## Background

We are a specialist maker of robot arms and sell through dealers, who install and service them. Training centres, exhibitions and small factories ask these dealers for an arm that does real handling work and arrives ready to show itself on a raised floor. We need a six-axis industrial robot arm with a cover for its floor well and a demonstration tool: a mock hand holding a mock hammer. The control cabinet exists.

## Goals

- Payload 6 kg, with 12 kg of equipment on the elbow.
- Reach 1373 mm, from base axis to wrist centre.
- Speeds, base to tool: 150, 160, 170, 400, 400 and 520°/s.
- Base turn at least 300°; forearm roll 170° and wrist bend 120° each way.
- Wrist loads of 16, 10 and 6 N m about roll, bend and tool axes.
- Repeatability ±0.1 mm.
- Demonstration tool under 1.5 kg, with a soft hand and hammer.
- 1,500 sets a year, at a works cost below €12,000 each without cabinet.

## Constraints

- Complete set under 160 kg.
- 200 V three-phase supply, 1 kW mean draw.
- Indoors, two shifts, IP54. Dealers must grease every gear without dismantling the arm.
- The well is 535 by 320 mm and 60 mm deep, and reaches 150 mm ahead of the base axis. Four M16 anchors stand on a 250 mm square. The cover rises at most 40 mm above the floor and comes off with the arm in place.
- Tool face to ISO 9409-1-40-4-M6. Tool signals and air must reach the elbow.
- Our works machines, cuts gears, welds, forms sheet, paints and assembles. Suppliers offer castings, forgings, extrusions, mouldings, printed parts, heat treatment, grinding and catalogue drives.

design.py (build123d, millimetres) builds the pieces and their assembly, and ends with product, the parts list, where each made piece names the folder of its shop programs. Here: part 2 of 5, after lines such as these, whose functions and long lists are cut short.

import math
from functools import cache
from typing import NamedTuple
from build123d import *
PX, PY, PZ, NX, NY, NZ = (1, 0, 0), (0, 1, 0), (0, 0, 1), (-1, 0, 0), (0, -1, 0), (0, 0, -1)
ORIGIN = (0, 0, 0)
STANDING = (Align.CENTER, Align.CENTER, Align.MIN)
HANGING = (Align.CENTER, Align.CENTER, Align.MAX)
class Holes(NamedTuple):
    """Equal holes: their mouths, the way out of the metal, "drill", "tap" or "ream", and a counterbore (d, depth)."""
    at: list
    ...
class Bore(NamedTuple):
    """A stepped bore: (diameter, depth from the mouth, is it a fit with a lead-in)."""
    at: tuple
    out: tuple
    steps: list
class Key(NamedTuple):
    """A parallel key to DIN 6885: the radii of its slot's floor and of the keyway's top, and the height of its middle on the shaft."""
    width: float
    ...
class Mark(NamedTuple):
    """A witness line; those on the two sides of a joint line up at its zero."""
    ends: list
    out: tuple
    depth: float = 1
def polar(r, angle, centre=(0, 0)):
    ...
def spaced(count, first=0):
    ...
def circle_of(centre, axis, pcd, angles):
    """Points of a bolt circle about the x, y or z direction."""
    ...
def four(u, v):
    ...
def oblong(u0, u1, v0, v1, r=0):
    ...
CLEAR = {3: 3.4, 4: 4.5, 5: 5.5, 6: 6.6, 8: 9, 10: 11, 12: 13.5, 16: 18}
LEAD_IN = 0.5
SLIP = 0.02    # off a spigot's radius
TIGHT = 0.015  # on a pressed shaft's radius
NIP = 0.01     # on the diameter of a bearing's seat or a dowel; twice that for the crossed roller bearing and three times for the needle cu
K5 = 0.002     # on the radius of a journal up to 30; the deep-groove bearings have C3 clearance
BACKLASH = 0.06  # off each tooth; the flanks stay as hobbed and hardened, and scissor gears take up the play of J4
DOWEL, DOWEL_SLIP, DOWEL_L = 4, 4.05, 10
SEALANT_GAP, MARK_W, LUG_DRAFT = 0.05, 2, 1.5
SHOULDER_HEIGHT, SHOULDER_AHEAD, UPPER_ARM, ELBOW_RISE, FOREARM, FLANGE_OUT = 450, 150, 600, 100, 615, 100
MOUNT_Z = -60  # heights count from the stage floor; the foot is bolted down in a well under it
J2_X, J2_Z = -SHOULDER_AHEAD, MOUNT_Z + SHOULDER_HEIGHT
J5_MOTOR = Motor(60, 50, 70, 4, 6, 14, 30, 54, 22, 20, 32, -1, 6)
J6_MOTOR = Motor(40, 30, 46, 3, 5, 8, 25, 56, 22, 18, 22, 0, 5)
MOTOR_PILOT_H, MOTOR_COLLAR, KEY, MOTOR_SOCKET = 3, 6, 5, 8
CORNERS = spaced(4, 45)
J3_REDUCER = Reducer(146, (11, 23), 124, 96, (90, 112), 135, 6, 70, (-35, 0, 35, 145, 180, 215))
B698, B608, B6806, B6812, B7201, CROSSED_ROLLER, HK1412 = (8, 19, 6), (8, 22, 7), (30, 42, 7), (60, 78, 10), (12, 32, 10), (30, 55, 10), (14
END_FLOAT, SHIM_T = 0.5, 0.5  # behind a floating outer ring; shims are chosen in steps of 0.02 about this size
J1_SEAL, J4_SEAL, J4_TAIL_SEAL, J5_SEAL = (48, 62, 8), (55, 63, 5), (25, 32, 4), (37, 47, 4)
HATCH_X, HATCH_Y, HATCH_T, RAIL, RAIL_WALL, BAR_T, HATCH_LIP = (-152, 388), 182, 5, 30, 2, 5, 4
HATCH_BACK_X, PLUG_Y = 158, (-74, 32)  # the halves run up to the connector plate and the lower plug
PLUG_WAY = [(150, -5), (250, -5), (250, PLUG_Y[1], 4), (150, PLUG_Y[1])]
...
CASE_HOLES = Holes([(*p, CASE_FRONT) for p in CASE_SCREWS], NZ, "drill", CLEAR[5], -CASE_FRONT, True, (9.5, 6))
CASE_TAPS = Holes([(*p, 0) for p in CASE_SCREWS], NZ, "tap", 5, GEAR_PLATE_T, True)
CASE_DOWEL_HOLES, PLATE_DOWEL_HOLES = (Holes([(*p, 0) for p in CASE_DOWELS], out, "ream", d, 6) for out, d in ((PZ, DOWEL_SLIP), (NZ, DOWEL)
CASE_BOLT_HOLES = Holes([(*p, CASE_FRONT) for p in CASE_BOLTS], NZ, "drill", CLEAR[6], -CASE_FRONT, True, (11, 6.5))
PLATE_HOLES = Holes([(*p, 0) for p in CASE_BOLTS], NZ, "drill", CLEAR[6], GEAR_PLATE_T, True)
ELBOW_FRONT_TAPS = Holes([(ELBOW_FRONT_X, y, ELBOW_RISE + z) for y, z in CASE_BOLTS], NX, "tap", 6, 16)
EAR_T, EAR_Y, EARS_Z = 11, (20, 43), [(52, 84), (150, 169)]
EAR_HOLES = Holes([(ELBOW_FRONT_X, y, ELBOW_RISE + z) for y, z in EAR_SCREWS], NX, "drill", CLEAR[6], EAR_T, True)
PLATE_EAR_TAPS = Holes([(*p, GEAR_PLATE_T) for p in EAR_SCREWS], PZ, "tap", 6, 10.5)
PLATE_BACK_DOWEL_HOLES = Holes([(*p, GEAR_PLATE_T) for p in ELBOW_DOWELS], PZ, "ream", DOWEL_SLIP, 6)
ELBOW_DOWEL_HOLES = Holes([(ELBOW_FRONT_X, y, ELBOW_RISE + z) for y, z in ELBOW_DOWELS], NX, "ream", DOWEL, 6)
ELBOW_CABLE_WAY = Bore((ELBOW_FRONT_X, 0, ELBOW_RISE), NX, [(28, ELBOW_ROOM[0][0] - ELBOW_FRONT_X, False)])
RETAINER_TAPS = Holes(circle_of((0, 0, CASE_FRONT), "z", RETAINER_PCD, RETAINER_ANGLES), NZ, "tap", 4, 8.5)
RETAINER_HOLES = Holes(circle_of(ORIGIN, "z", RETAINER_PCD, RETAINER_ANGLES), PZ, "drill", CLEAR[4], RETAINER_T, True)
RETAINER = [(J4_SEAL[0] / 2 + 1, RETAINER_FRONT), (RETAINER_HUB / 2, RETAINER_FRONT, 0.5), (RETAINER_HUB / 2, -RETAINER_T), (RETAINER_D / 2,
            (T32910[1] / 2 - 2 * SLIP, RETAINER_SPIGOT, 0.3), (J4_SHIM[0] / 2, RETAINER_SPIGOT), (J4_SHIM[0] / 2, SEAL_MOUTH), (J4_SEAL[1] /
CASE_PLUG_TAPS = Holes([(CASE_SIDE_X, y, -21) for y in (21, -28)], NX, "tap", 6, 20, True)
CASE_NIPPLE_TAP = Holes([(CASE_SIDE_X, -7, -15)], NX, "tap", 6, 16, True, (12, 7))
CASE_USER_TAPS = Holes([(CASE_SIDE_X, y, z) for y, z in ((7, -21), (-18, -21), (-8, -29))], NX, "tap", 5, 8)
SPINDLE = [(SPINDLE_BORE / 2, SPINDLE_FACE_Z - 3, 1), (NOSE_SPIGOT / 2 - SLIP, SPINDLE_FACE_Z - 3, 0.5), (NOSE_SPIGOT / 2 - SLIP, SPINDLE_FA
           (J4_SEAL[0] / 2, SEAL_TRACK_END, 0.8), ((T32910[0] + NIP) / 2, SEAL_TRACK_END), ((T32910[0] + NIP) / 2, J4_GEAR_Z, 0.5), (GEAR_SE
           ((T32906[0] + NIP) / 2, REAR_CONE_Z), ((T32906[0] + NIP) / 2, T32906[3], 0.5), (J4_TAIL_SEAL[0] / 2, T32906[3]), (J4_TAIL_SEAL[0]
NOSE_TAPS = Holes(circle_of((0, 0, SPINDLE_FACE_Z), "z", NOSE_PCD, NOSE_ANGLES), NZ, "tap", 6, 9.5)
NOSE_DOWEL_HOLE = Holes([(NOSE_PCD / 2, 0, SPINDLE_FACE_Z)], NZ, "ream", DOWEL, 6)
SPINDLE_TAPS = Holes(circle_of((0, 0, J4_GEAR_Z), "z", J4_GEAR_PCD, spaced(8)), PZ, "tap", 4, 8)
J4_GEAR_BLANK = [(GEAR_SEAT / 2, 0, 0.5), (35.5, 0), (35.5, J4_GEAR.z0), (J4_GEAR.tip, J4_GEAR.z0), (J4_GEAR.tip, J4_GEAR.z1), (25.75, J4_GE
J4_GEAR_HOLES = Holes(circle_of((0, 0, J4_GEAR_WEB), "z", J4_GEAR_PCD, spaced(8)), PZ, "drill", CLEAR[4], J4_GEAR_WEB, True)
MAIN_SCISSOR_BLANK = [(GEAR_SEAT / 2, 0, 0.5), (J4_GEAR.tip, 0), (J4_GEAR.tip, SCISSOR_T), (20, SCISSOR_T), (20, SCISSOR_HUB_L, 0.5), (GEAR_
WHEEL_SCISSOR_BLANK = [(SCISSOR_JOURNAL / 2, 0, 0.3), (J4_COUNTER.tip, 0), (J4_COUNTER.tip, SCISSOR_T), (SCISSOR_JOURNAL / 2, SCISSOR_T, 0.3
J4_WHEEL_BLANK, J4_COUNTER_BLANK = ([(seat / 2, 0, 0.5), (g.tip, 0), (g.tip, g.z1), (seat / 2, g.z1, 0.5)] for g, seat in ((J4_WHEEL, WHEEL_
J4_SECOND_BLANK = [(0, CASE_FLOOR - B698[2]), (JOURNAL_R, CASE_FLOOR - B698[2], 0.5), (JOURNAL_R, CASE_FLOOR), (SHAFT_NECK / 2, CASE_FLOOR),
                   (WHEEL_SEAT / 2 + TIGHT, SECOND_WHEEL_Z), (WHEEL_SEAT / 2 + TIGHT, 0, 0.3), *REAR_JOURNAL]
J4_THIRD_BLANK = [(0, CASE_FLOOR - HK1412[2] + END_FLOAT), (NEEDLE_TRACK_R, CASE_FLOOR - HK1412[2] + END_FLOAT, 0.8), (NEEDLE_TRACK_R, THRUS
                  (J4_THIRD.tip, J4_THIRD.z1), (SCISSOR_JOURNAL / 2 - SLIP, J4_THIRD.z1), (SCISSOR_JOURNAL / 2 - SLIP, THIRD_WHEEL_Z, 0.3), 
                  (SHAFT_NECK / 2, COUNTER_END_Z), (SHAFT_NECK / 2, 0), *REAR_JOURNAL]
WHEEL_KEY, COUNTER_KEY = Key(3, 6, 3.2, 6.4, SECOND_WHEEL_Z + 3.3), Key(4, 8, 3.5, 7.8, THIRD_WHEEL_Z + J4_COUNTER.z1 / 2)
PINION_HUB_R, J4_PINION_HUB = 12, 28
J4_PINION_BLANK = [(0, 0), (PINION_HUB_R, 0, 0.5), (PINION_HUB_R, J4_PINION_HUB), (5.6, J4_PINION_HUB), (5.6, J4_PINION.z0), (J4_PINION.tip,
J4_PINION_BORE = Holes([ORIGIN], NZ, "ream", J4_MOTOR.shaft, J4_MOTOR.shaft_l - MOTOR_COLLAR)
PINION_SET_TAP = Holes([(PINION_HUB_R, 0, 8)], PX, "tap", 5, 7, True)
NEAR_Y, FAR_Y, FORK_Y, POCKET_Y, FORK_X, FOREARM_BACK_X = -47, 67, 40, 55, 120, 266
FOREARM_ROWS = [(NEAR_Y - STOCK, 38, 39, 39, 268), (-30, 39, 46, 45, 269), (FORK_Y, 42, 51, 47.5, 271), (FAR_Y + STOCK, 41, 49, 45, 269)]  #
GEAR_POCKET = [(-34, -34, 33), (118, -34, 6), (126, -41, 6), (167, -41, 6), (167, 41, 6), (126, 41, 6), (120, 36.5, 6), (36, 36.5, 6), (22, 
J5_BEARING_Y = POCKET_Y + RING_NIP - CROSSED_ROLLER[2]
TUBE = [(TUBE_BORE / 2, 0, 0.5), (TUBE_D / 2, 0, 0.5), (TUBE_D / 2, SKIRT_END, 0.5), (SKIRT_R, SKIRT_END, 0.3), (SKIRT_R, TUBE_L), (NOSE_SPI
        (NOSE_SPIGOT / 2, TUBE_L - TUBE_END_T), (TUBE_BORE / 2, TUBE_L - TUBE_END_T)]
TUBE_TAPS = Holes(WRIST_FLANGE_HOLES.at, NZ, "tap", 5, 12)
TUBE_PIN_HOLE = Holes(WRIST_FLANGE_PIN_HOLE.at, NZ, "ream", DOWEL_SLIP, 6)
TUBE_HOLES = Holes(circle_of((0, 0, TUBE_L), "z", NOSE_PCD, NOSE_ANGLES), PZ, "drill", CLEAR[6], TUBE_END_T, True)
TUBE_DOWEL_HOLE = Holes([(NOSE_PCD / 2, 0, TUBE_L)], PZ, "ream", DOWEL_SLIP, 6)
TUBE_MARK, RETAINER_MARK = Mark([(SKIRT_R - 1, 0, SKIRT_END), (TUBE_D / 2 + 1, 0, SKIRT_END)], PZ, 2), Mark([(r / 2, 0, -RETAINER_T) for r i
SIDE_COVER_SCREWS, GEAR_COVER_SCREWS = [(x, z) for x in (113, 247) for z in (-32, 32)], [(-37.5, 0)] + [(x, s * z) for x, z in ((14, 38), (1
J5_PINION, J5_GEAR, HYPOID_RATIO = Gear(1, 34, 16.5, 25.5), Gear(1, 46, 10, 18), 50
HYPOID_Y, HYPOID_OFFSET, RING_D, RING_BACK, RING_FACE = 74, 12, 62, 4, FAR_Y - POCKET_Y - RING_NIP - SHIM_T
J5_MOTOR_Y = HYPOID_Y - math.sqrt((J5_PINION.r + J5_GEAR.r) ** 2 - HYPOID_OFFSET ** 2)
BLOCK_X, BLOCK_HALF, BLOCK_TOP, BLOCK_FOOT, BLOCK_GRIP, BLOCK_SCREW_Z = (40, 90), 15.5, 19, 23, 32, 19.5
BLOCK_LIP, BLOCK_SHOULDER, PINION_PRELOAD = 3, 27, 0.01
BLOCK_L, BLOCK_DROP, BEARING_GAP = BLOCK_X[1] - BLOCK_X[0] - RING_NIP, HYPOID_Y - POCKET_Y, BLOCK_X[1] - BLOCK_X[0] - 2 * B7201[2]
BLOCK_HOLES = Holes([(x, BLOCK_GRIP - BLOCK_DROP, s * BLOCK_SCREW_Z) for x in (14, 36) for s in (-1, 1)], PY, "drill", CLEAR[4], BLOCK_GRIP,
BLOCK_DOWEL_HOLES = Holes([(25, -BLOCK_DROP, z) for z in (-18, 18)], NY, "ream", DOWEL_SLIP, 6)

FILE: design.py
BLOCK_BORE = Bore((BLOCK_L, 0, 0), PX, [(B7201[1] - NIP, BLOCK_L, True), (BLOCK_SHOULDER, BLOCK_L + BLOCK_LIP, False)])
BLOCK_CAP, BLOCK_CAP_T, BLOCK_CAP_TAPS = oblong(-18, 18, -BLOCK_FOOT, BLOCK_FOOT, 6), 3, Holes([(BLOCK_L, y, z) for y, z in four(9, 18.5)], PX, "tap", 3, 8)
BLOCK_TAPS = Holes([(BLOCK_X[0] + x, POCKET_Y, HYPOID_OFFSET + z) for x, _, z in BLOCK_HOLES.at], PY, "tap", 4, 9.5)
CHEEK_DOWEL_HOLES = Holes([(BLOCK_X[0] + x, POCKET_Y, HYPOID_OFFSET + z) for x, _, z in BLOCK_DOWEL_HOLES.at], PY, "ream", DOWEL, 6)
PINION_SHIM, PINION_SPACER, OUTER_SPACER = (12, 18, SHIM_T), (12.1, 17, BEARING_GAP - PINION_PRELOAD), (26, 31.9, BEARING_GAP)
PINION_NUT, NUT_SLOT, TAB_WASHER = (12, 1, 22, 4), (3, 2), (17, 25, 1, 4.5)  # DIN 981 KM 1: thread, pitch, outside, height; DIN 5406 MB 1: ring, over the tabs, thickness, radius of the inner tab
SPUR_X = BLOCK_X[1] + PINION_SPACER[2]
WASHER_X = SPUR_X + J5_GEAR.z1
NUT_X = WASHER_X + TAB_WASHER[2]
PINION_THREAD_X = (WASHER_X - 1, NUT_X + PINION_NUT[3] + 1)
SPUR_KEY = Key(4, 14, 3.5, 7.8, SPUR_X + J5_GEAR.z1 / 2)
# The motor bracket is the gearbox's back wall: it is set in sealant in the seat of a cast rib, and a bar of the gasket closes its top
BRACKET_X, BRACKET_T, BRACKET_HALF, BRACKET_EAR = 145, 16, 30.5, GEAR_POCKET[4][1] - SEALANT_GAP
EAR_X, BRACKET_TOP = POCKET_Y - J5_MOTOR_Y, FAR_Y - J5_MOTOR_Y
BRACKET_SIDE = [(BRACKET_TOP, BRACKET_EAR), (EAR_X, BRACKET_EAR), (EAR_X, BRACKET_HALF), (-BRACKET_HALF, BRACKET_HALF)]
BRACKET = BRACKET_SIDE + [(x, -y) for x, y in BRACKET_SIDE[::-1]]
BRACKET_SEAT = BRACKET_HALF + SEALANT_GAP
BRACKET_BORE = Bore((0, 0, BRACKET_T), PZ, [(J5_MOTOR.pilot, BRACKET_T, True)])
BRACKET_MOTOR_TAPS = Holes(circle_of(BRACKET_BORE.at, "z", J5_MOTOR.pcd, CORNERS), PZ, "tap", 4, 11.5)
BRACKET_HOLES = Holes([(BRACKET_TOP, y, BRACKET_T / 2) for y in (-35.5, 35.5)], PX, "drill", CLEAR[4], BRACKET_TOP - EAR_X, True, (7.6, 4.5))
BRACKET_TAPS = Holes([(BRACKET_X + z, POCKET_Y, y) for _, y, z in BRACKET_HOLES.at], PY, "tap", 4, 10)
J5_PINION_BLANK = [(J5_MOTOR.shaft / 2, 0, 0.3), (PINION_HUB_R, 0, 0.5), (PINION_HUB_R, J5_PINION.z0), (J5_PINION.tip, J5_PINION.z0), (J5_PINION.tip, J5_PINION.z1), (J5_MOTOR.shaft / 2, J5_PINION.z1, 0.3)]
J5_GEAR_BLANK = [(B7201[0] / 2, 0, 0.3), (11, 0, 0.5), (11, J5_GEAR.z0), (J5_GEAR.tip, J5_GEAR.z0), (J5_GEAR.tip, J5_GEAR.z1), (B7201[0] / 2, J5_GEAR.z1, 0.3)]
GEAR_COVER_PLAN, GEAR_COVER_T, GEAR_COVER_WALL = (*FOREARM_ROWS[-1][1:4], FOREARM_BACK_X), 4.5, 4
GEAR_COVER_HUMPS = [(10, 50, 11, 17), (34, 99, 25, 27), (80, 147, 15, 21), (126, 142, 26, 32)]  # inside: from x, to x, half width, height
GEAR_COVER_HOLES = Holes([(x, -z, GEAR_COVER_T) for x, z in GEAR_COVER_SCREWS], PZ, "drill", CLEAR[3], GEAR_COVER_T, True)
GEAR_COVER_NIPPLE_TAP = Holes([(20, -HYPOID_OFFSET, GEAR_COVER_HUMPS[0][3] + GEAR_COVER_WALL)], PZ, "tap", 6, GEAR_COVER_WALL, True)  # grease goes in over the hypoid's mesh
GEAR_COVER_VENT_TAP = Holes([(136, 28, GEAR_COVER_T)], PZ, "tap", 6, GEAR_COVER_T, True)  # and out past the spur gears

# ---- Wrist (origin on J5, z along the tool)
WRIST_X, WRIST_Y, WRIST_TOP, WRIST_TAIL, WRIST_SEAT_Y, WRIST_ROOM_Y, J6_PLATE_T = 42, 38, 38, -66, 36, 28.5, 15
WRIST_ROOM = [(35, -20, 4), (35, 20, 4), (25, WRIST_ROOM_Y, 4), (-25, WRIST_ROOM_Y, 4), (-35, 20, 4), (-35, -20, 4), (-25, -WRIST_ROOM_Y, 4), (25, -WRIST_ROOM_Y, 4)]
HUB_SPIGOT, HUB_PCD, TRUNNION_SPIGOT = 10, 21, 28
HUB_L, HUB_SHOULDER = POCKET_Y - WRIST_SEAT_Y, J5_BEARING_Y - WRIST_SEAT_Y
J5_HUB = [(0, -3), (HUB_SPIGOT / 2 - SLIP, -3, 0.5), (HUB_SPIGOT / 2 - SLIP, 0), (J5_SEAL[0] / 2, 0, 0.8), (J5_SEAL[0] / 2, HUB_SHOULDER), (CROSSED_ROLLER[0] / 2 + K5, HUB_SHOULDER),
          (CROSSED_ROLLER[0] / 2 + K5, HUB_L, 0.5), (HUB_SPIGOT / 2 - SLIP, HUB_L), (HUB_SPIGOT / 2 - SLIP, HUB_L + 5, 0.5), (0, HUB_L + 5)]
RING_PIN, (RING_PIN_ANGLE, *HUB_ANGLES) = (5, 32), spaced(7)  # one dowel carries the torque from the ring through the hub into the wrist; the screws clamp the bearing's inner ring
HUB_HOLES = Holes(circle_of((0, 0, HUB_L), "z", HUB_PCD, HUB_ANGLES), PZ, "drill", CLEAR[4], HUB_L, True)
RING_HOLES = Holes(circle_of((0, 0, RING_FACE), "z", HUB_PCD, HUB_ANGLES), PZ, "drill", CLEAR[4], RING_FACE, True, (7.6, 4.2))
RING_PIN_AT = polar(HUB_PCD / 2, RING_PIN_ANGLE)
HUB_PIN_HOLE = Holes([(*RING_PIN_AT, HUB_L)], PZ, "ream", RING_PIN[0], HUB_L, True)
WRIST_PIN_HOLE = Holes([(RING_PIN_AT[0], WRIST_SEAT_Y, -RING_PIN_AT[1])], PY, "ream", RING_PIN[0], WRIST_SEAT_Y - WRIST_ROOM_Y, True)
TRUNNION_L, TRUNNION_WAY = -NEAR_Y - WRIST_SEAT_Y, 23
TRUNNION_SPACER = (30.1, 33.5, TRUNNION_L - B6806[2])
TRUNNION = [(TRUNNION_WAY / 2, -7, 1), (TRUNNION_SPIGOT / 2 + 2 * TIGHT, -7, 0.5), (TRUNNION_SPIGOT / 2 + 2 * TIGHT, 0), (B6806[0] / 2 + K5, 0, 0.3), (B6806[0] / 2 + K5, TRUNNION_L), (16.5, TRUNNION_L), (16.5, TRUNNION_L + 1.5),
            (TRUNNION_WAY / 2, TRUNNION_L + 1.5, 2)]
WRIST_MARK = Mark([(x, -WRIST_Y, 0) for x in (WRIST_X - 6, WRIST_X)], NY, 4)
WRIST_BORES = [Bore((0, s * WRIST_SEAT_Y, 0), out, [(d, WRIST_SEAT_Y - WRIST_ROOM_Y, True)]) for s, out, d in ((1, PY, HUB_SPIGOT), (-1, NY, TRUNNION_SPIGOT))]
WRIST_SPOTS = [Bore((0, s * (WRIST_Y + 1), 0), out, [(46, WRIST_Y + 1 - WRIST_SEAT_Y, False)]) for s, out in ((1, PY), (-1, NY))]
WRIST_HUB_TAPS = Holes(circle_of(WRIST_BORES[0].at, "y", HUB_PCD, [-a for a in HUB_ANGLES]), PY, "tap", 4, WRIST_SEAT_Y - WRIST_ROOM_Y, True)
J6_PLATE_SCREWS, J6_PLATE_DOWELS, TAIL_SCREWS = four(35, 31), [(22, 33), (-24, -33)], four(33.5, 29.5)
WRIST_TOP_TAPS = Holes([(*p, WRIST_TOP) for p in J6_PLATE_SCREWS], PZ, "tap", 5, 12)
WRIST_DOWEL_HOLES = Holes([(*p, WRIST_TOP) for p in J6_PLATE_DOWELS], PZ, "ream", DOWEL, 6)
WRIST_TAIL_TAPS = Holes([(*p, WRIST_TAIL) for p in TAIL_SCREWS], NZ, "tap", 4, 8)
TAIL_COVER = oblong(-40, 40, -36, 36, 5)
J6_D, J6_SPIGOT, J6_CASE_L, J6_OUTPUT_L, J6_PCD, J6_OUTPUT_PCD, CAM_SCREW_Z = 76, 48, 33, 35, 66, 37, -7.5
J6_PLATE = oblong(-WRIST_X, WRIST_X, -WRIST_Y, WRIST_Y, 7)
J6_PLATE_BORE = Bore((0, 0, J6_PLATE_T), PZ, [(J6_SPIGOT, 3.5, True), (J6_MOTOR.pilot, J6_PLATE_T, True)])
J6_PLATE_HOLES = Holes([(*p, J6_PLATE_T) for p in J6_PLATE_SCREWS], PZ, "drill", CLEAR[5], J6_PLATE_T, True)
J6_CASE_TAPS = Holes(circle_of(J6_PLATE_BORE.at, "z", J6_PCD, spaced(6, 30)), PZ, "tap", 4, 8)
J6_CASE_HOLES = Holes(circle_of((0, 0, J6_CASE_L), "z", J6_PCD, spaced(6, 30)), PZ, "drill", CLEAR[4], J6_CASE_L, True, (7.6, 4.5))
J6_KEY_WAY = Holes([(WRIST_X, 0, J6_PLATE_T + CAM_SCREW_Z)], PX, "drill", 5, WRIST_X - J6_MOTOR.pilot / 2 + 1, True)  # reaches the set screw
J6_VENT_WAY = Holes([(-9, WRIST_Y, J6_PLATE_T + CAM_SCREW_Z)], PY, "drill", 5, WRIST_Y - 9, True)  # grease goes in at the one and out at the other
J6_PLUG_TAPS = [Holes(hole.at, hole.out, "tap", 6, 8) for hole in (J6_KEY_WAY, J6_VENT_WAY)]
CAM_HUB_R = 8
J6_MOTOR_TAPS = Holes(circle_of(ORIGIN, "z", J6_MOTOR.pcd, CORNERS), NZ, "tap", 3, 6)
J6_PLATE_DOWEL_HOLES = Holes([(*p, 0) for p in J6_PLATE_DOWELS], NZ, "ream", DOWEL_SLIP, 6)
FLANGE_T = FLANGE_OUT - WRIST_TOP - J6_PLATE_T - J6_OUTPUT_L
ISO_PCD, ISO_SPIGOT, ISO_RECESS, ISO_PIN = 40, 50, 25, 6  # tool face to ISO 9409-1-40-4-M6
TOOL_FLANGE = [(5, -FLANGE_T - 2), (10 - SLIP, -FLANGE_T - 2, 0.5), (10 - SLIP, -FLANGE_T), (ISO_SPIGOT / 2, -FLANGE_T), (ISO_SPIGOT / 2, 0, 0.5), (ISO_RECESS / 2, 0, 0.5), (ISO_RECESS / 2, -6), (5, -6)]
FLANGE_TAPS = Holes(circle_of(ORIGIN, "z", ISO_PCD, CORNERS), PZ, "tap", 6, FLANGE_T, True)
FLANGE_PIN_HOLE = Holes([(ISO_PCD / 2, 0, 0)], PZ, "ream", ISO_PIN, 6.5)
FLANGE_HOLES = Holes(circle_of(ORIGIN, "z", J6_OUTPUT_PCD, spaced(8, 22.5)), PZ, "drill", CLEAR[3], FLANGE_T, True, (6, 3.5))
J6_MARK, FLANGE_MARK = Mark([(-x, 0, J6_PLATE_T) for x in (J6_D / 2 + 1, WRIST_X + 1)], PZ), Mark([(-ISO_SPIGOT / 2 + x, 0, 0) for x in (1, -1)], PZ, 2)

# ---- Display tool (origin on the flange face)
SLEEVE_D, SLEEVE_BORE, TOOL_SLEEVE_Z, ADAPTER_T, SLEEVE_SCREW_Z, STEM_D, FIST_Z, HANDLE_Z, HANDLE_D = 70, 62, (-7, 132), 24, 17, 58, 204, 252, 30
ADAPTER = [(0, -4), (ISO_RECESS / 2 - SLIP, -4, 0.5), (ISO_RECESS / 2 - SLIP, 0), (SLEEVE_BORE / 2 - SLIP, 0, 0.5), (SLEEVE_BORE / 2 - SLIP, ADAPTER_T, 1), (0, ADAPTER_T)]
ADAPTER_HOLES = Holes(circle_of((0, 0, ADAPTER_T), "z", ISO_PCD, CORNERS), PZ, "drill", CLEAR[6], ADAPTER_T, True, (11, 9))
ADAPTER_PIN_HOLE = Holes(FLANGE_PIN_HOLE.at, NZ, "ream", ISO_PIN + DOWEL_SLIP - DOWEL, 6.5)
ADAPTER_TAPS = [Holes([(out[0] * SLEEVE_BORE / 2, out[1] * SLEEVE_BORE / 2, SLEEVE_SCREW_Z)], out, "tap", 4, 8) for out in (PX, PY, NX, NY)]
SLEEVE_HOLES = [Holes([(out[0] * SLEEVE_D / 2, out[1] * SLEEVE_D / 2, SLEEVE_SCREW_Z)], out, "drill", CLEAR[4], 5, True) for out in (PX, PY, NX, NY)]
TOOL_SLEEVE = [(SLEEVE_BORE / 2, TOOL_SLEEVE_Z[0], 0.5), (SLEEVE_D / 2, TOOL_SLEEVE_Z[0], 0.5), (SLEEVE_D / 2, TOOL_SLEEVE_Z[1]), (SLEEVE_BORE / 2, TOOL_SLEEVE_Z[1], 0.5)]
STEM_L, STEM_BORE, STEM_SPIGOT, GLUE_LINE = FIST_Z - TOOL_SLEEVE_Z[1], 40, (48, 26), 0.1
STEM = [(STEM_BORE / 2, -15, 0.5), (SLEEVE_BORE / 2 + 3 * TIGHT, -15, 1), (SLEEVE_BORE / 2 + 3 * TIGHT, 0), (SLEEVE_D / 2, 0), (SLEEVE_D / 2, 1.5), (STEM_D / 2, 8), (STEM_D / 2, STEM_L, 0.5), (STEM_SPIGOT[0] / 2, STEM_L),
        (STEM_SPIGOT[0] / 2, STEM_L + STEM_SPIGOT[1], 1), (STEM_BORE / 2, STEM_L + STEM_SPIGOT[1], 0.5)]
FIST_X, FIST_W, FIST_H, FINGERS = (-53, 42), 70, 91, 4
FIRST_FINGER_H, HANDLE_T, HEAD_BOSS = 82, 16, (133, 9, 16, 2)
HANDLE_X, HEAD_W, CLAW_NOTCH = (-128, 122), 32, [(-6, -72), (6, -72), (1.5, -40), (-1.5, -40)]
HAMMER_HEAD = [(104, -17), (122, -17, 6), (124, -40, 30), (107, -63, 2), (115, -68, 2), (153, -42, 50), (160, 8, 30), (146, 30, 8), (146, 42), (122, 42), (122, 17, 10), (104, 17)]
HAMMER_FACE = (134, 35, (38, 55))  # x, diameter, heights
HANDLE = [(HANDLE_T / 2, HANDLE_D / 2 - 0.3, 2), (0, HANDLE_D / 2), (-HANDLE_T / 2, HANDLE_D / 2 - 0.3, 2), (-HANDLE_T / 2, 0.3 - HANDLE_D / 2, 2), (0, -HANDLE_D / 2), (HANDLE_T / 2, 0.3 - HANDLE_D / 2, 2)]
HANDLE_WAY = [(u, HANDLE_Z - FIST_Z + v, 2) for u, v in four((HANDLE_T + GLUE_LINE) / 2, (HANDLE_D + GLUE_LINE) / 2)]


# ======== Features that the pieces share

def along(point, way, spin=0):
    """The place at a point whose z axis runs that way, turned about it by spin."""
    across = PY if abs(way[0]) > 0.1 else PX
    return Location(Plane(origin=point, x_dir=across, z_dir=way)) * Rot(0, 0, spin)


def outline(corners):
    """A face through corners (u, v) or (u, v, radius)."""
    points, arcs = [Vector(c[0], c[1]) for c in corners], []
    for k, p in enumerate(points):
        r = corners[k][2] if len(corners[k]) > 2 else 0
        a, b = (points[k - 1] - p).normalized(), (points[(k + 1) % len(points)] - p).normalized()
        half = math.acos(a.dot(b)) / 2
        arcs.append((p + a * r / math.tan(half), p + (a + b).normalized() * (r / math.sin(half) - r), p + b * r / math.tan(half)) if r else (p, p, p))
    return closed(arcs)


def wrapped(circles):
    """A face whose edge runs anticlockwise round circles (u, v, radius); a negative radius is a hollow."""
    normals = [math.degrees(math.atan2(b[1] - a[1], b[0] - a[0]) - math.acos((a[2] - b[2]) / math.dist(a[:2], b[:2]))) for a, b in zip(circles, circles[1:] + circles[:1])]
    arcs = []
    for k, (u, v, r) in enumerate(circles):
        sweep = (normals[k] - normals[k - 1]) % 360 - 360 * (r < 0)
        arcs.append([Vector(polar(r, normals[k - 1] + f * sweep, (u, v))) for f in (0, 0.5, 1)])
    return closed(arcs)


def closed(arcs):
    edges = []
    for (start, middle, end), following in zip(arcs, arcs[1:] + arcs[:1]):
        if (end - start).length > 1e-6:
            edges.append(Edge.make_three_point_arc(start, middle, end))
        if (following[0] - end).length > 1e-6:
            edges.append(Edge.make_line(end, following[0]))
    return Face(Wire(edges))


def side_plane(y):
    """Sketch plane (x, z) at that y; it faces the near side."""
    return Plane.XZ.offset(-y)


def prism(face, plane, height, draft=0, mode=Mode.ADD):
    """Extrudes a face from a plane; with draft it narrows as it goes."""
    way = plane.z_dir * math.copysign(1, height)
    placed = plane * face
    return extrude(placed if placed.normal_at().dot(way) > 0 else -placed, abs(height), taper=draft, mode=mode)


def block(x, y, z, mode=Mode.ADD):
    with Locations((sum(x) / 2, sum(y) / 2, sum(z) / 2)):
        Box(x[1] - x[0], y[1] - y[0], z[1] - z[0], mode=mode)


def disc(d, z0, z1, place=Location(), mode=Mode.ADD):
    with Locations(place * Pos(0, 0, z0)):
        Cylinder(d / 2, z1 - z0, align=STANDING, mode=mode)


def chamfered(profile):
    """A turned profile (r, z) or (r, z, chamfer) with its chamfers drawn out."""
    points = []
    for k, (r, z, *chamfer_size) in enumerate(profile):
        for other in (profile[k - 1], profile[(k + 1) % len(profile)]) if chamfer_size else ():
            share = chamfer_size[0] / math.dist((r, z), other[:2])
            points.append((r + (other[0] - r) * share, z + (other[1] - z) * share))
        if not chamfer_size:
            points.append((r, z))
    return points


def turn(profile, place=Location(), mode=Mode.ADD):
    revolve(place * (Plane.XZ * outline(chamfered(profile))), Axis.Z.located(place), mode=mode)


def bore(*bores):
    for b in bores:
        profile, top = [(0, 0)], 0
        for d, depth, fit in b.steps:
            profile += ([(d / 2 + LEAD_IN, -top), (d / 2, -top - LEAD_IN)] if fit else [(d / 2, -top)]) + [(d / 2, -depth)]
            top = depth
        turn(profile + [(0, -top)], along(b.at, b.out), Mode.SUBTRACT)


def drilled_depth(holes):
    """How deep the first drill goes at its full diameter."""
    return holes.depth + (0 if holes.through or holes.kind == "drill" else 1 if holes.kind == "ream" else 2 * holes.pitch)


def first_drill(holes):
    return round(holes.d - holes.pitch + 0.001, 1) if holes.kind == "tap" else holes.d - 0.2 * (holes.kind == "ream")


def drill(*patterns):
    for holes in patterns:
        with Locations(*(along(p, holes.out) for p in holes.at)):
            Cylinder(holes.d / 2, holes.depth, align=HANGING, mode=Mode.SUBTRACT)
            if drilled_depth(holes) > holes.depth:
                Cylinder(first_drill(holes) / 2, drilled_depth(holes), align=HANGING, mode=Mode.SUBTRACT)
            if holes.seat:
                Cylinder(holes.seat[0] / 2, holes.seat[1], align=HANGING, mode=Mode.SUBTRACT)


def pierce(points, d, z0, z1):
    with Locations(*((p[0], p[1], z0) for p in points)):
        Cylinder(d / 2, z1 - z0, align=STANDING, mode=Mode.SUBTRACT)


def scribe(*marks):
    for (start, end), out, depth in marks:
        line = wrapped([(0, 0, MARK_W / 2), (math.dist(start, end), 0, MARK_W / 2)])
        prism(line, Plane(origin=start, x_dir=Vector(end) - Vector(start), z_dir=out), -depth, mode=Mode.SUBTRACT)


def sleeve_profile(bore_d, d, length):
    return [(bore_d / 2, 0, 0.3), (d / 2, 0, 0.3), (d / 2, length, 0.3), (bore_d / 2, length, 0.3)]


def cut_teeth(gear):
    """Cuts the gaps into a blank; a tooth stands on +x."""
    base, root = gear.r * math.cos(math.radians(20)), gear.r - 1.25 * gear.module
    involute = lambda r: math.degrees(math.sqrt((r / base) ** 2 - 1) - math.acos(base / r))
    half_tooth = lambda r: 90 / gear.teeth - math.degrees(BACKLASH / 2 / gear.r) + involute(gear.r) - involute(max(r, base))
    low, step = max(base, root), 360 / gear.teeth
    radii = [low + (gear.tip + 0.1 - low) * f for f in (0, 0.1, 0.3, 0.6, 1)]
    left, right = [Vector(polar(r, half_tooth(r))) for r in radii], [Vector(polar(r, step - half_tooth(r))) for r in radii]
    floor = [right[0], *([Vector(polar(root, step - half_tooth(root))), Vector(polar(root, half_tooth(root)))] if root < base else []), left[0]]
    mouth = [left[-1], Vector(polar(gear.tip + 1, step / 2)), right[-1]]
    gap = Face(Wire([Edge.make_spline(left), Edge.make_spline(right), *(Edge.make_line(a, b) for run in (floor, mouth) for a, b in zip(run, run[1:]))]))
    extrude([Pos(0, 0, gear.z0) * Rot(0, 0, a) * gap for a in spaced(gear.teeth)], gear.z1 - gear.z0, dir=PZ, mode=Mode.SUBTRACT)


def bend_frame(sheet):
    """The plane at the bend's start: x along the bend, y into the flat part. Also the bend's length."""
    start, end = Vector(sheet.corners[-1][:2]), Vector(sheet.corners[0][:2])
    return Plane(origin=start, x_dir=end - start, z_dir=PZ), (end - start).length


def flap_plane(sheet):
    """The flap's underside, from the end of the bend."""
    return Plane(bend_frame(sheet)[0].location * Pos(0, 0, 2 * sheet.t) * Rot(-sheet.angle, 0, 0) * Pos(0, 0, -2 * sheet.t))


def fold(sheet, flap_holes=(), d=0):
    """The flat part, a bend of one thickness inside, and the flap."""
    frame, length = bend_frame(sheet)
    prism(outline(sheet.corners), Plane.XY, sheet.t)
    hinge = frame.location * Pos(0, 0, 2 * sheet.t)
    revolve(frame.location * (Plane.XZ * outline(oblong(0, length, 0, sheet.t))), Axis(hinge.position, -frame.x_dir), sheet.angle)
    flap = flap_plane(sheet)
    prism(outline([(0, 0), *((u, -v, r) for u, v, r in sheet.flap), (length, 0)]), flap, sheet.t)
    for u, v in flap_holes:
        disc(d, 0, sheet.t, flap.location * Pos(u, -v), Mode.SUBTRACT)


def bent_strip(line, t, width):
    """A strip on edge along a middle line of square bends, one thickness inside."""
    sides = {1: [], -1: []}
    for k, p in enumerate(map(Vector, line)):
        ways = [(Vector(b) - Vector(a)).normalized() for a, b in zip(line[max(k - 1, 0):k + 1], line[max(k - 1, 0) + 1:k + 2])]
        left, turning = sum((Vector(-w.Y, w.X) for w in ways), Vector()), ways[0].cross(ways[-1]).Z
        for s, side in sides.items():
            q = p + left * s * t / 2
            side.append((q.X, q.Y, 0 if len(ways) == 1 else t if s * turning > 0 else 2 * t))
    prism(outline(sides[-1] + sides[1][::-1]), Plane.XY, width)


def edges_at(part, axis, value):
    """The edges that lie in the plane at that coordinate."""
    k = "xyz".index(axis)
    return [e for e in part.edges() if all(abs(tuple(e @ t)[k] - value) < 1e-3 for t in (0, 0.3, 0.7))]


# ======== Hatch and base

def half_cover(way_out):
    """Half the floor cover, cut out round the base and, as far as the seam, round what stands behind it."""
    with BuildPart() as plate:
        prism(outline([(HATCH_X[0], HATCH_SEAM), (HATCH_X[1], HATCH_SEAM), (HATCH_X[1], HATCH_Y, 4), (HATCH_X[0], HATCH_Y, 4)]), Plane.XY, HATCH_T)
        disc(2 * DRUM_R + 1, 0, HATCH_T, mode=Mode.SUBTRACT)
        prism(outline(oblong(0, HATCH_BACK_X, -BOX_Y - 3, BOX_Y + 3, 4)), Plane.XY, HATCH_T, mode=Mode.SUBTRACT)
        prism(outline(way_out), Plane.XY, HATCH_T, mode=Mode.SUBTRACT)
    return plate.part


def make_hatch_plate():
    return half_cover(PLUG_WAY)


def make_cable_hatch_plate():
    return half_cover(CABLE_WAY)


def make_hatch_rail():
    with BuildPart() as rail:
        with BuildSketch(Plane.YZ):
            RectangleRounded(RAIL, RAIL, 2 * RAIL_WALL)
            RectangleRounded(RAIL - 2 * RAIL_WALL, RAIL - 2 * RAIL_WALL, RAIL_WALL, mode=Mode.SUBTRACT)
        extrude(amount=RAIL_L)
    return rail.part


def make_hatch_bar():
    with BuildPart() as bar:
        block((-BAR_T / 2, BAR_T / 2), (HATCH_SEAM, RAIL_Y), (-BAR_H / 2, BAR_H / 2))
        drill(BAR_TAP)
    return bar.part


def make_hatch_strap():
    with BuildPart() as strap:
        prism(outline(oblong(-STRAP_W / 2, STRAP_W / 2, -BAR_H / 2, BAR_H / 2 - 1, 1)), Plane.XY, BAR_T)
        pierce([(s * STRAP_SCREW, 0) for s in (1, -1)], CLEAR[5], 0, BAR_T)
    return strap.part


def make_well_sill():
    with BuildPart() as sill:
        Box(SILL_W, SILL_L, SILL_T)
    return sill.part


def make_well_wall():
    # Half the lining of the well that the foot stands in
    with BuildPart() as wall:
        bent_strip(WELL_WALL, COVER_T, -MOUNT_Z)
    return wall.part


def make_well_rib():
    with BuildPart() as rib:
        prism(outline(WELL_RIB), Plane.YZ, BAR_T)
    return rib.part


def base_plan(inset):
    with BuildSketch() as plan:
        Circle(DRUM_R - inset)
        add(outline(oblong(0, BOX_X - inset * 1.7, inset - BOX_Y, BOX_Y - inset, 11)))
        fillet([v for v in plan.vertices() if abs(math.hypot(v.X, v.Y) - DRUM_R + inset) < 1e-3], 8)
    return plan.face()


@cache
def base_body():
    """As cast: foot, drum with its connector box, and pads for the reducer and the stop."""
    bottom, top = Plane.XY.offset(MOUNT_Z - STOCK), DRUM_TOP
    with BuildPart() as body:
        prism(base_plan(0), bottom, top - bottom.origin.Z, 1.2)
        fillet(edges_at(body, "z", top), 5)
        prism(outline(FOOT), bottom, FOOT_T + STOCK, 2)
        prism(Face(Wire.make_circle(100)), Plane.XY.offset(top), DECK_Z - top + STOCK, 5)
        prism(outline(oblong(80, 137, -38, 38, 5)), Plane.XY.offset(top), DECK_Z - top + STOCK, 5)
    return body.part


@cache
def base_room():
    bottom = Plane.XY.offset(MOUNT_Z - STOCK)
    with BuildPart() as room:
        prism(base_plan(BASE_WALL), bottom, DECK_UNDER - bottom.origin.Z, 1.2)
        fillet(edges_at(room, "z", DECK_UNDER), 5)
        prism(outline(BASE_WINDOW), Plane.YZ.offset(100), 52)
        disc(42, DECK_UNDER, DECK_Z + STOCK)
    return room.part

def make_base():
    with BuildPart() as base:
        add(base_body())
        add(base_room(), mode=Mode.SUBTRACT)
        block((-200, 200), (-200, 200), (MOUNT_Z, DECK_Z), Mode.INTERSECT)
        block((PANEL_X, 200), (-200, 200), (PANEL[0][1] - 2, 200), Mode.SUBTRACT)
        prism(outline(POST_SLOT), Plane.XY.offset(POST_Z), 10, mode=Mode.SUBTRACT)
        bore(BASE_BORE)
        drill(ANCHOR_HOLES, CARRIER_TAPS, POST_TAPS, PANEL_TAPS, BASE_GREASE_WAY, BASE_NIPPLE_TAP, BASE_GREASE_PORT, BASE_SADDLE_TAPS)
    return base.part


def make_connector_plate():
    with BuildPart() as plate:
        prism(outline(PANEL), Plane.XY, PANEL_T)
        with BuildSketch():
            with Locations(*SOCKETS):
                RectangleRounded(*SOCKET_CUT, 2)
            with Locations(BATTERY_AT):
                RectangleRounded(BATTERY_BOX[0] + 1, BATTERY_BOX[1] + 1, 2)
        extrude(amount=PANEL_T, mode=Mode.SUBTRACT)
        pierce([p[1:] for p in PANEL_TAPS.at], CLEAR[5], 0, PANEL_T)
        drill(PANEL_SCREW_TAPS, AIR_INLET_TAP, EARTH_TAP)
    return plate.part


def make_guard_tube():
    with BuildPart() as tube:
        turn(GUARD_TUBE)
    return tube.part


def make_stop_post():
    with BuildPart() as post:
        prism(outline(POST), Plane.YZ.offset(-POST_L / 2), POST_L)
        drill(POST_HOLES)
        scribe(POST_MARK)
    return post.part


# ======== Turret

def make_centre_gear():
    with BuildPart() as gear:
        turn(CENTRE_GEAR_BLANK)
        drill(CENTRE_GEAR_HOLES)
        cut_teeth(CENTRE_GEAR)
    return gear.part


def make_j1_pinion():
    with BuildPart() as pinion:
        turn(J1_PINION_BLANK)
        block((0, KEYWAY_TO), (-KEY / 2, KEY / 2), (0, J1_PINION.z1), Mode.SUBTRACT)
        cut_teeth(J1_PINION)
    return pinion.part


def reducer_room(seat):
    """The cast pocket that a reducer's seat is bored from, deeper amid for the carrier."""
    (d, depth, _), floor = seat.steps[0], MOTOR_FACE_Y - J2_MOTOR_BORE.steps[-1][1] - seat.at[1]
    r = d / 2 - STOCK
    turn([(0, 20), (r + 0.5, 20), (r - 1.5, STOCK - depth), (r - 3, STOCK - depth), (r - 4, -floor), (0, -floor)], along(seat.at, seat.out), Mode.SUBTRACT)


@cache
def turret_body():
    """As cast, parted at y = 0: table, motor pad, shoulder wall with its ring and stop lug, and a gusset."""
    under, top = TABLE_Z - STOCK, PAD_Z + STOCK
    wall = wrapped([(J2_X, J2_Z, RING_R), (-164, under + 8, 10), (WALL_BACK_X - 8, under + 6, 8), (WALL_BACK_X - 50, 412, 50), (-116, 476, 14), (-170, 476, 14)])
    roof = lambda z, rise: outline([(-130, under), (0, under - 3), (130, under), (130, z - rise), (0, z), (-130, z - rise)])
    with BuildPart() as pads:
        prism(wrapped([(0, 0, 33), (*J1_MOTOR_AT, LOBE_R)]), Plane.XY.offset(under - 5), 70)
        prism(outline([(0, 0), (7, -67, 4), (84, -67, 4), (87, 0), (TABLE_R - 0.5, 0), (TABLE_R - 2, J1_MOTOR_AT[1] + 3), J1_MOTOR_AT]), Plane.XY.offset(under - 5), 70)
        prism(roof(top + 1.5, 2.6), Plane.YZ.offset(-200), 400, mode=Mode.INTERSECT)
    with BuildPart() as shoulder:
        prism(wall, side_plane(0), -WALL_Y, 1.5)
        fillet(edges_at(shoulder, "y", WALL_Y), 3)
        prism(wall, side_plane(0), -WALL_FAR_Y, 5)
        turn([(0, J2_FACE_Y - STOCK), (RING_R - 3.4, J2_FACE_Y - STOCK), (RING_R - 2.8, -35), (68, -35), (68, 0), (66, MOTOR_FACE_Y + STOCK), (0, MOTOR_FACE_Y + STOCK)], along((J2_X, 0, J2_Z), PY))
        prism(outline(TURRET_LUG), side_plane(WALL_Y + 4), WALL_Y + 4 - TURRET_LUG_Y, LUG_DRAFT)
        reducer_room(J2_BORE)
    with BuildPart() as body:
        disc(2 * TABLE_R, under - 5, TABLE_TOP + 5)
        prism(roof(TABLE_TOP, 3), Plane.YZ.offset(-200), 400, mode=Mode.INTERSECT)
        add([pads.part, shoulder.part])
        for way in (16, -16):  # lug at the rear
            prism(outline(oblong(100, 153, 254, 268, 3)), side_plane(0), way, 3)
        prism(outline(oblong(-148, -100, under - 1, 262, 4)), side_plane(0), -26, 3)  # seat of the stop dog
        loft([side_plane(2) * outline(oblong(-66, -50, 262, 335, 4)), side_plane(58) * outline(oblong(-64, -52, 264, 278, 4))])  # gusset
    return body.part


@cache
def turret_room():
    with BuildPart() as room:
        turn([(0, TABLE_Z - 8), (GEAR_ROOM_D / 2 + 1, TABLE_Z - 8), (GEAR_ROOM_D / 2, GEAR_ROOM_TOP, 2), (22, GEAR_ROOM_TOP), (22, PAD_Z + 6), (0, PAD_Z + 6)])
    return room.part


def make_turret():
    with BuildPart() as turret:
        add(turret_body())
        add(turret_room(), mode=Mode.SUBTRACT)
        block((-300, 200), (-200, 200), (200, TABLE_Z), Mode.SUBTRACT)
        block((PAD_FRONT_X, 200), (-200, 200), (PAD_Z, PAD_Z + 10), Mode.SUBTRACT)
        prism(outline(GUARD_SEAT), side_plane(GUARD_SEAT_Y), 40, mode=Mode.SUBTRACT)
        disc(2 * RING_R, 0, 25, along(J2_BORE.at, NY), Mode.SUBTRACT)
        disc(140, 0, 10, along(J2_MOTOR_BORE.at, PY), Mode.SUBTRACT)
        prism(outline(DOG_POCKET), Plane.XY.offset(DOG_Z), -10, mode=Mode.SUBTRACT)
        scribe(J1_MARK, J2_MARK)
        bore(TURRET_PILOT, TURRET_BORE, J1_MOTOR_BORE, J2_BORE, J2_MOTOR_BORE)
        drill(TABLE_HOLES, J1_MOTOR_TAPS, J1_VENT_TAP, DOG_TAPS, EYEBOLT_TAPS, TURRET_SADDLE_TAPS, ENTRY_PLATE_TAPS, J2_CASE_TAPS, J2_MOTOR_TAPS, J2_NIPPLE_TAP, J2_VENT_TAP, GUARD_TAPS, LUG_RELIEF, WALL_USER_TAP)
    return turret.part


def make_stop_dog():
    with BuildPart() as dog:
        prism(outline(DOG_PLAN), Plane.XY, DOG_H)
        drill(DOG_HOLES)
    return dog.part


def make_cable_entry_plate():
    (x0, y0, _), (x1, y1, _) = ENTRY_PLATE_TAPS.at
    with BuildPart() as plate:
        prism(wrapped([(x0, y0, 5), (0, 0, ENTRY_PLATE_R), (x1, y1, 5), (0, 0, ENTRY_PLATE_R)]), Plane.XY, COVER_T)
        pierce([ORIGIN], J1_GROMMET_D, 0, COVER_T)
        pierce(ENTRY_PLATE_TAPS.at, CLEAR[4], 0, COVER_T)
    return plate.part


def make_cable_guard():
    """Flat in x and y; its flange is bent up at x = 0."""
    with BuildPart() as guard:
        fold(CABLE_GUARD)
        drill(GUARD_HOLES)
    return guard.part


def saddle_line(width, height):
    half, t = (width + SADDLE_T) / 2, SADDLE_T / 2
    return [(-half - SADDLE_FOOT, t), (-half, t), (-half, height + t), (half, height + t), (half, t), (half + SADDLE_FOOT, t)]


def saddle(width, height):
    with BuildPart() as strap:
        bent_strip(saddle_line(width, height), SADDLE_T, SADDLE_W)
        drill(Holes([(s * (width / 2 + SADDLE_SCREW), SADDLE_T, SADDLE_W / 2) for s in (1, -1)], PY, "drill", CLEAR[4], SADDLE_T, True))
    return strap.part


def make_turret_cable_clamp():
    return saddle(*TURRET_SADDLE)


def make_arm_cable_clamp():
    return saddle(*ARM_SADDLE)


# ======== Upper arm

def behind_buffer(stop, side, r):
    """A point of the lug's end, a block's thickness behind the radial plane of its free face."""
    face = stop.middle + side * stop.half
    return polar(stop.buffer[2], face - side * 90, polar(r, face, (0, stop.z)))


def stop_lug(stop):
    inner, outer = (stop.r + s * (stop.buffer[0] / 2 + 1) for s in (-1, 1))
    sides = [[(*behind_buffer(stop, s, inner), 1), (*behind_buffer(stop, s, outer), 1), (*polar(stop.tail, stop.middle + s * stop.half / 4, (0, stop.z)), 5)] for s in (-1, 1)]
    return outline(sides[0] + sides[1][::-1])


def buffer_taps(stop):
    """Square to the lug's drafted ends."""
    y, lean, taps = stop.top_y - stop.buffer[1] / 2, math.tan(math.radians(LUG_DRAFT)), []
    for side in (-1, 1):
        normal = stop.middle + side * (stop.half + 90)
        mouths, (u, v) = [polar((ARM_BACK_Y - y) * lean, normal, behind_buffer(stop, side, stop.r + off)) for off in stop.screws], polar(1, normal)
        taps.append(Holes([(x, y, z) for x, z in mouths], tuple(Vector(u, lean, v).normalized()), "tap", 5, 8))
    return taps


def buffer_seats(stop):
    return [along(sum(map(Vector, taps.at), Vector()) / len(taps.at), taps.out) for taps in buffer_taps(stop)]


@cache
def upper_arm_body():
    """As cast: two hubs with pads for the reducers and lugs for the stops, and a waisted beam whose cable channel is open to the outside."""
    hollow = 200
    waist = [(ARM_HALF + hollow, z, -hollow) for z in ARM_WAIST_Z]
    side = wrapped([(0, 0, SHOULDER_HUB_R), *waist, (0, UPPER_ARM, ELBOW_HUB_R), *((-x, z, r) for x, z, r in waist[::-1])])
    (low, high), pad_y = ARM_PADS_Z, ARM_IN_Y + STOCK
    with BuildPart() as body:
        prism(side, side_plane(ARM_BACK_Y), ARM_BACK_Y - pad_y, 6)
        prism(outline([(ARM_BACK_Y, low), (ARM_BACK_Y, high), (pad_y, high + 4), (pad_y, low - 4)]), Plane.YZ.offset(-100), 200, mode=Mode.SUBTRACT)
        prism(side, side_plane(ARM_BACK_Y), ARM_BACK_Y - ARM_OUT_Y, 6.5)
        fillet(edges_at(body, "y", ARM_OUT_Y), 4)
        flat = outline([(HUB_FLAT_R - 1.2, ARM_OUT_Y), (100, ARM_OUT_Y), (100, pad_y), (HUB_FLAT_R - 0.4, pad_y), (HUB_FLAT_R, ARM_BACK_Y)])
        for angle in HUB_FLATS:
            prism(flat, Plane(Rot(0, -angle, 0) * Pos(0, 0, -25)), 50, mode=Mode.SUBTRACT)
        for stop in (J2_STOP, J3_STOP):
            prism(stop_lug(stop), side_plane(ARM_BACK_Y), ARM_BACK_Y - stop.top_y, LUG_DRAFT)
        prism(outline(CHANNEL), side_plane(ARM_OUT_Y), ARM_OUT_Y - CHANNEL_Y, 1.5, Mode.SUBTRACT)
        fillet(edges_at(body, "y", CHANNEL_Y), 3)
        for z, _, outer in RECESSES:
            turn([(0, 0), (outer - 2, 0), (outer - 4, ARM_OUT_Y - HUB_FACE_Y, 2), (0, ARM_OUT_Y - HUB_FACE_Y)], along((0, ARM_OUT_Y, z), NY), Mode.SUBTRACT)
    return body.part


def make_upper_arm():
    with BuildPart() as arm:
        add(upper_arm_body())
        for pad in ((-100, ARM_PADS_Z[0]), (ARM_PADS_Z[1], 700)):
            block((-100, 100), (ARM_IN_Y, 0), pad, Mode.SUBTRACT)
        scribe(*ARM_MARKS)
        for z, inner, outer in RECESSES:
            turn([(inner, 0), (outer, 0), (outer, 12), (inner, 12)], along((0, RECESS_Y, z), NY), Mode.SUBTRACT)
        bore(*ARM_BORES)
        drill(SHOULDER_HOLES, ELBOW_HOLES, *buffer_taps(J2_STOP), *buffer_taps(J3_STOP), ARM_COVER_TAPS, ARM_COVER_END_TAPS, ARM_SADDLE_TAPS)
    return arm.part


def make_arm_cover():
    """Its lower corner flares out over the cable loop."""
    with BuildPart() as cover:
        fold(ARM_COVER, FLAP_TIE_HOLES, TIE_HOLE_D)
        pierce(TIE_HOLES, TIE_HOLE_D, 0, ARM_COVER.t)
        for taps in (ARM_COVER_TAPS, ARM_COVER_END_TAPS):
            pierce([(x, z) for x, _, z in taps.at], CLEAR[taps.d], 0, ARM_COVER.t)
    return cover.part


# ======== Elbow

@cache
def elbow_body():
    """As cast, parted at y = 0; on the near side a wedge runs out from the gear case and two lugs stop J3, and on the far side two ears hold the gearbox."""
    near = J3_FACE_Y - STOCK
    with BuildPart() as far:
        prism(wrapped(ELBOW_BOX), side_plane(0), -ELBOW_FAR_Y, 2)
        fillet(edges_at(far, "y", ELBOW_FAR_Y), 2.5)
        turn([(0, 0), (60, 0), (58, MOTOR_FACE_Y + STOCK), (0, MOTOR_FACE_Y + STOCK)], along(ORIGIN, PY))
        for ear in EARS_Z:
            prism(outline(oblong(ELBOW_FRONT_X - STOCK - 1, ELBOW_FRONT_X + EAR_T + STOCK, *ear, 4)), side_plane(EAR_Y[0]), EAR_Y[0] - EAR_Y[1], 2)
    with BuildPart() as body:
        prism(wrapped(ELBOW_SIDE), side_plane(0), -near, 2)
        fillet(edges_at(body, "y", near), 3.5)
        loft([side_plane(near + 6) * outline([(-98, 37), (-24, 64), (-24, 108), (-98, 152)]), side_plane(-67) * outline([(-97, 53), (-92, 55), (-92, 131), (-97, 134)])])
        add(far.part)
        for lug in ELBOW_LUGS:
            prism(outline(lug), side_plane(near + 4), near + 4 - ELBOW_LUG_Y, 2)
        reducer_room(J3_BORE)
        turn(WALL_POCKET, along(WALL_POCKET_AT, NY), Mode.SUBTRACT)
    return body.part


@cache
def elbow_room():
    with BuildPart() as room:
        with BuildSketch(side_plane(ELBOW_ROOM_Y[1])):
            add(outline(ELBOW_ROOM))
            Circle(J3_REDUCER.flange / 2 + 3, mode=Mode.SUBTRACT)
        extrude(amount=ELBOW_ROOM_Y[1] - ELBOW_ROOM_Y[0])
        fillet([e for y in ELBOW_ROOM_Y for e in edges_at(room, "y", y)], 2)
        prism(outline(OUTLET_WINDOW), SLOPE.offset(-14), 20)
        disc(ENTRY_D, 0, STOCK - J3_FACE_Y, along((ENTRY_AT[0], 0, ENTRY_AT[1]), NY))
    return room.part


def make_elbow_housing():
    with BuildPart() as housing:
        add(elbow_body())
        add(elbow_room(), mode=Mode.SUBTRACT)
        block((-150, ELBOW_FRONT_X), (-100, 100), (-100, 200), Mode.SUBTRACT)
        for cleared in (COVER_SEAT, J3_SWEEP):
            prism(outline(cleared), side_plane(J3_FACE_Y), 30, mode=Mode.SUBTRACT)
        disc(2 * J3_CLEAR_R, 0, 30, along(J3_BORE.at, NY), Mode.SUBTRACT)
        block((-100, 100), (MOTOR_FACE_Y, 100), (-100, J3_PAD_TOP), Mode.SUBTRACT)
        block((ELBOW_FRONT_X + EAR_T, ELBOW_SEAM_X), (ELBOW_FAR_Y + 1, 100), (0, 200), Mode.SUBTRACT)
        split(bisect_by=SLOPE, keep=Keep.BOTTOM)
        scribe(J3_MARK)
        bore(J3_BORE, J3_MOTOR_BORE, ELBOW_CABLE_WAY)
        drill(J3_CASE_TAPS, ELBOW_COVER_TAPS, J3_MOTOR_TAPS, J3_NIPPLE_TAP, J3_VENT_TAP, LEAD_HOLE, ELBOW_FRONT_TAPS, EAR_HOLES, ELBOW_DOWEL_HOLES, OUTLET_TAPS, ELBOW_USER_TAPS)
    return housing.part


def make_elbow_cover():
    with BuildPart() as cover:
        prism(outline(ELBOW_COVER), Plane.XY, COVER_T)
        pierce([ENTRY_AT], ENTRY_HOLE_D, 0, COVER_T)
        pierce([p[::2] for p in ELBOW_COVER_TAPS.at], CLEAR[5], 0, COVER_T)
    return cover.part


def make_cable_tie_bracket():
    with BuildPart() as bracket:
        bent_strip(TIE_BRACKET, COVER_T, TIE_BRACKET_W)
    return bracket.part


def make_outlet_plate():
    with BuildPart() as plate:
        prism(outline(OUTLET_PLATE), Plane.XY, OUTLET_T)
        pierce(OUTLET_SCREWS, CLEAR[4], 0, OUTLET_T)
        drill(OUTLET_PORTS)
    return plate.part


@cache
def gear_case_body():
    """As cast: a cup, open to the rear, with an equipment pad on top."""
    rear, length = Plane.XY.offset(STOCK), CASE_FRONT - COVER_STOCK - STOCK
    with BuildPart() as body:
        prism(outline(CASE_OUTLINE), rear, length, 1.5)
        prism(outline(CASE_PAD), rear, length, 1.5)
        prism(wrapped(CASE_ROOM), rear, CASE_FLOOR - STOCK, 2, Mode.SUBTRACT)
        fillet(edges_at(body, "z", CASE_FLOOR), 3)
        turn([(0, CASE_FRONT - STOCK), (CASE_CORED_R + 1, CASE_FRONT - STOCK), (CASE_CORED_R, CASE_FLOOR), (0, CASE_FLOOR)], mode=Mode.SUBTRACT)
    return body.part


def make_j4_gear_case():
    with BuildPart() as case:
        add(gear_case_body())
        block((CASE_SIDE_X, 100), (-100, 100), (CASE_FRONT, 0), Mode.INTERSECT)
        bore(CASE_BORE, *CASE_SEATS)
        drill(CASE_HOLES, CASE_BOLT_HOLES, CASE_DOWEL_HOLES, RETAINER_TAPS, CASE_PLUG_TAPS, CASE_NIPPLE_TAP, CASE_USER_TAPS)
    return case.part


def make_j4_gear_plate():
    with BuildPart() as plate:
        prism(outline(CASE_OUTLINE), Plane.XY, GEAR_PLATE_T)
        prism(outline(J4_BOSS), Plane.XY, J4_MOTOR_Z)
        bore(PLATE_BORE, J4_MOTOR_BORE, *PLATE_SEATS)
        drill(CASE_TAPS, PLATE_HOLES, PLATE_EAR_TAPS, PLATE_DOWEL_HOLES, PLATE_BACK_DOWEL_HOLES, J4_MOTOR_TAPS)
    return plate.part


def make_j4_retainer():
    with BuildPart() as retainer:
        turn(RETAINER)
        o_ring_groove(RETAINER_O_RING, Location())
        drill(RETAINER_HOLES)
        scribe(RETAINER_MARK)
    return retainer.part

def make_j4_spindle():
    with BuildPart() as spindle:
        turn(SPINDLE)
        drill(NOSE_TAPS, NOSE_DOWEL_HOLE, SPINDLE_TAPS)
    return spindle.part


def tooth_play(gear):
    """The angle that a gear could turn between the flanks of its mate."""
    return math.degrees(2 * BACKLASH / gear.r)


def spring_pockets(scissor, twin=False):
    """Half of each spring lies in the gear and half in its twin; each bears on one end."""
    (wide, long, _), s, back = SPRING_POCKET, 1 if twin else -1, twin * tooth_play(scissor.gear)
    pocket = outline(oblong(scissor.r - wide / 2, scissor.r + wide / 2, *sorted((s * SPRING_FITTED / 2, s * (SPRING_FITTED / 2 - long))), (wide - SPRING_D) / 2))
    return [Rot(0, 0, a - back) * pocket for a in spaced(scissor.springs)]


def setting_hole(scissor, z, out):
    """A pin through both halves keeps the springs wound until the mate is in."""
    return Holes([(*polar(scissor.r, 180 - 180 / scissor.springs), z)], out, "drill", 3, scissor.gear.z1, True)


def seat_springs(scissor, z, out, twin=False):
    for pocket in spring_pockets(scissor, twin):
        prism(pocket, Plane.XY.offset(z), -out[2] * SPRING_POCKET[2], mode=Mode.SUBTRACT)
    drill(setting_hole(scissor, z, out))


def twin_teeth(gear):
    return gear._replace(z0=0, z1=SCISSOR_T)


def make_j4_main_gear():
    with BuildPart() as gear:
        turn(J4_GEAR_BLANK)
        drill(J4_GEAR_HOLES)
        seat_springs(MAIN_SCISSOR, J4_GEAR.z1, PZ)
        cut_teeth(J4_GEAR)
    return gear.part


def make_j4_scissor_gear():
    with BuildPart() as gear:
        turn(MAIN_SCISSOR_BLANK)
        seat_springs(MAIN_SCISSOR, 0, NZ, twin=True)
        cut_teeth(twin_teeth(J4_GEAR))
    return gear.part


def make_j4_scissor_wheel():
    with BuildPart() as wheel:
        turn(WHEEL_SCISSOR_BLANK)
        seat_springs(WHEEL_SCISSOR, SCISSOR_T, PZ, twin=True)
        cut_teeth(twin_teeth(J4_COUNTER))
    return wheel.part


def make_scissor_spring():
    with BuildPart() as spring:
        disc(SPRING_D, 0, SPRING_FITTED)
        pierce([ORIGIN], SPRING_D - 2 * SPRING_WIRE, 0, SPRING_FITTED)
    return spring.part


def key_seat(key):
    """The floor of a key's slot; x runs along the shaft."""
    return Plane(origin=(key.floor, 0, key.z), x_dir=PZ, z_dir=PX)


def key_plan(key):
    return wrapped([(s * (key.length - key.width) / 2, 0, key.width / 2) for s in (1, -1)])


def cut_key_slot(key):
    prism(key_plan(key), key_seat(key), key.width, mode=Mode.SUBTRACT)


def cut_keyway(key, length):
    block((0, key.top), (-key.width / 2, key.width / 2), (0, length), Mode.SUBTRACT)


def make_j4_third_pinion():
    with BuildPart() as shaft:
        turn(J4_THIRD_BLANK)
        cut_key_slot(COUNTER_KEY)
        cut_teeth(J4_THIRD)
    return shaft.part


def make_j4_second_pinion():
    with BuildPart() as shaft:
        turn(J4_SECOND_BLANK)
        cut_key_slot(WHEEL_KEY)
        cut_teeth(J4_SECOND)
    return shaft.part


def make_j4_first_wheel():
    with BuildPart() as wheel:
        turn(J4_WHEEL_BLANK)
        cut_keyway(WHEEL_KEY, J4_WHEEL.z1)
        cut_teeth(J4_WHEEL)
    return wheel.part


def make_j4_counter_gear():
    with BuildPart() as wheel:
        turn(J4_COUNTER_BLANK)
        cut_keyway(COUNTER_KEY, J4_COUNTER.z1)
        seat_springs(WHEEL_SCISSOR, 0, NZ)
        cut_teeth(J4_COUNTER)
    return wheel.part


def make_j4_motor_pinion():
    with BuildPart() as pinion:
        turn(J4_PINION_BLANK)
        drill(J4_PINION_BORE, PINION_SET_TAP)
        cut_teeth(J4_PINION)
    return pinion.part


# ======== Forearm

def make_forearm_tube():
    with BuildPart() as tube:
        turn(TUBE)
        drill(TUBE_HOLES, TUBE_DOWEL_HOLE, TUBE_TAPS, TUBE_PIN_HOLE)
        scribe(TUBE_MARK)
    return tube.part
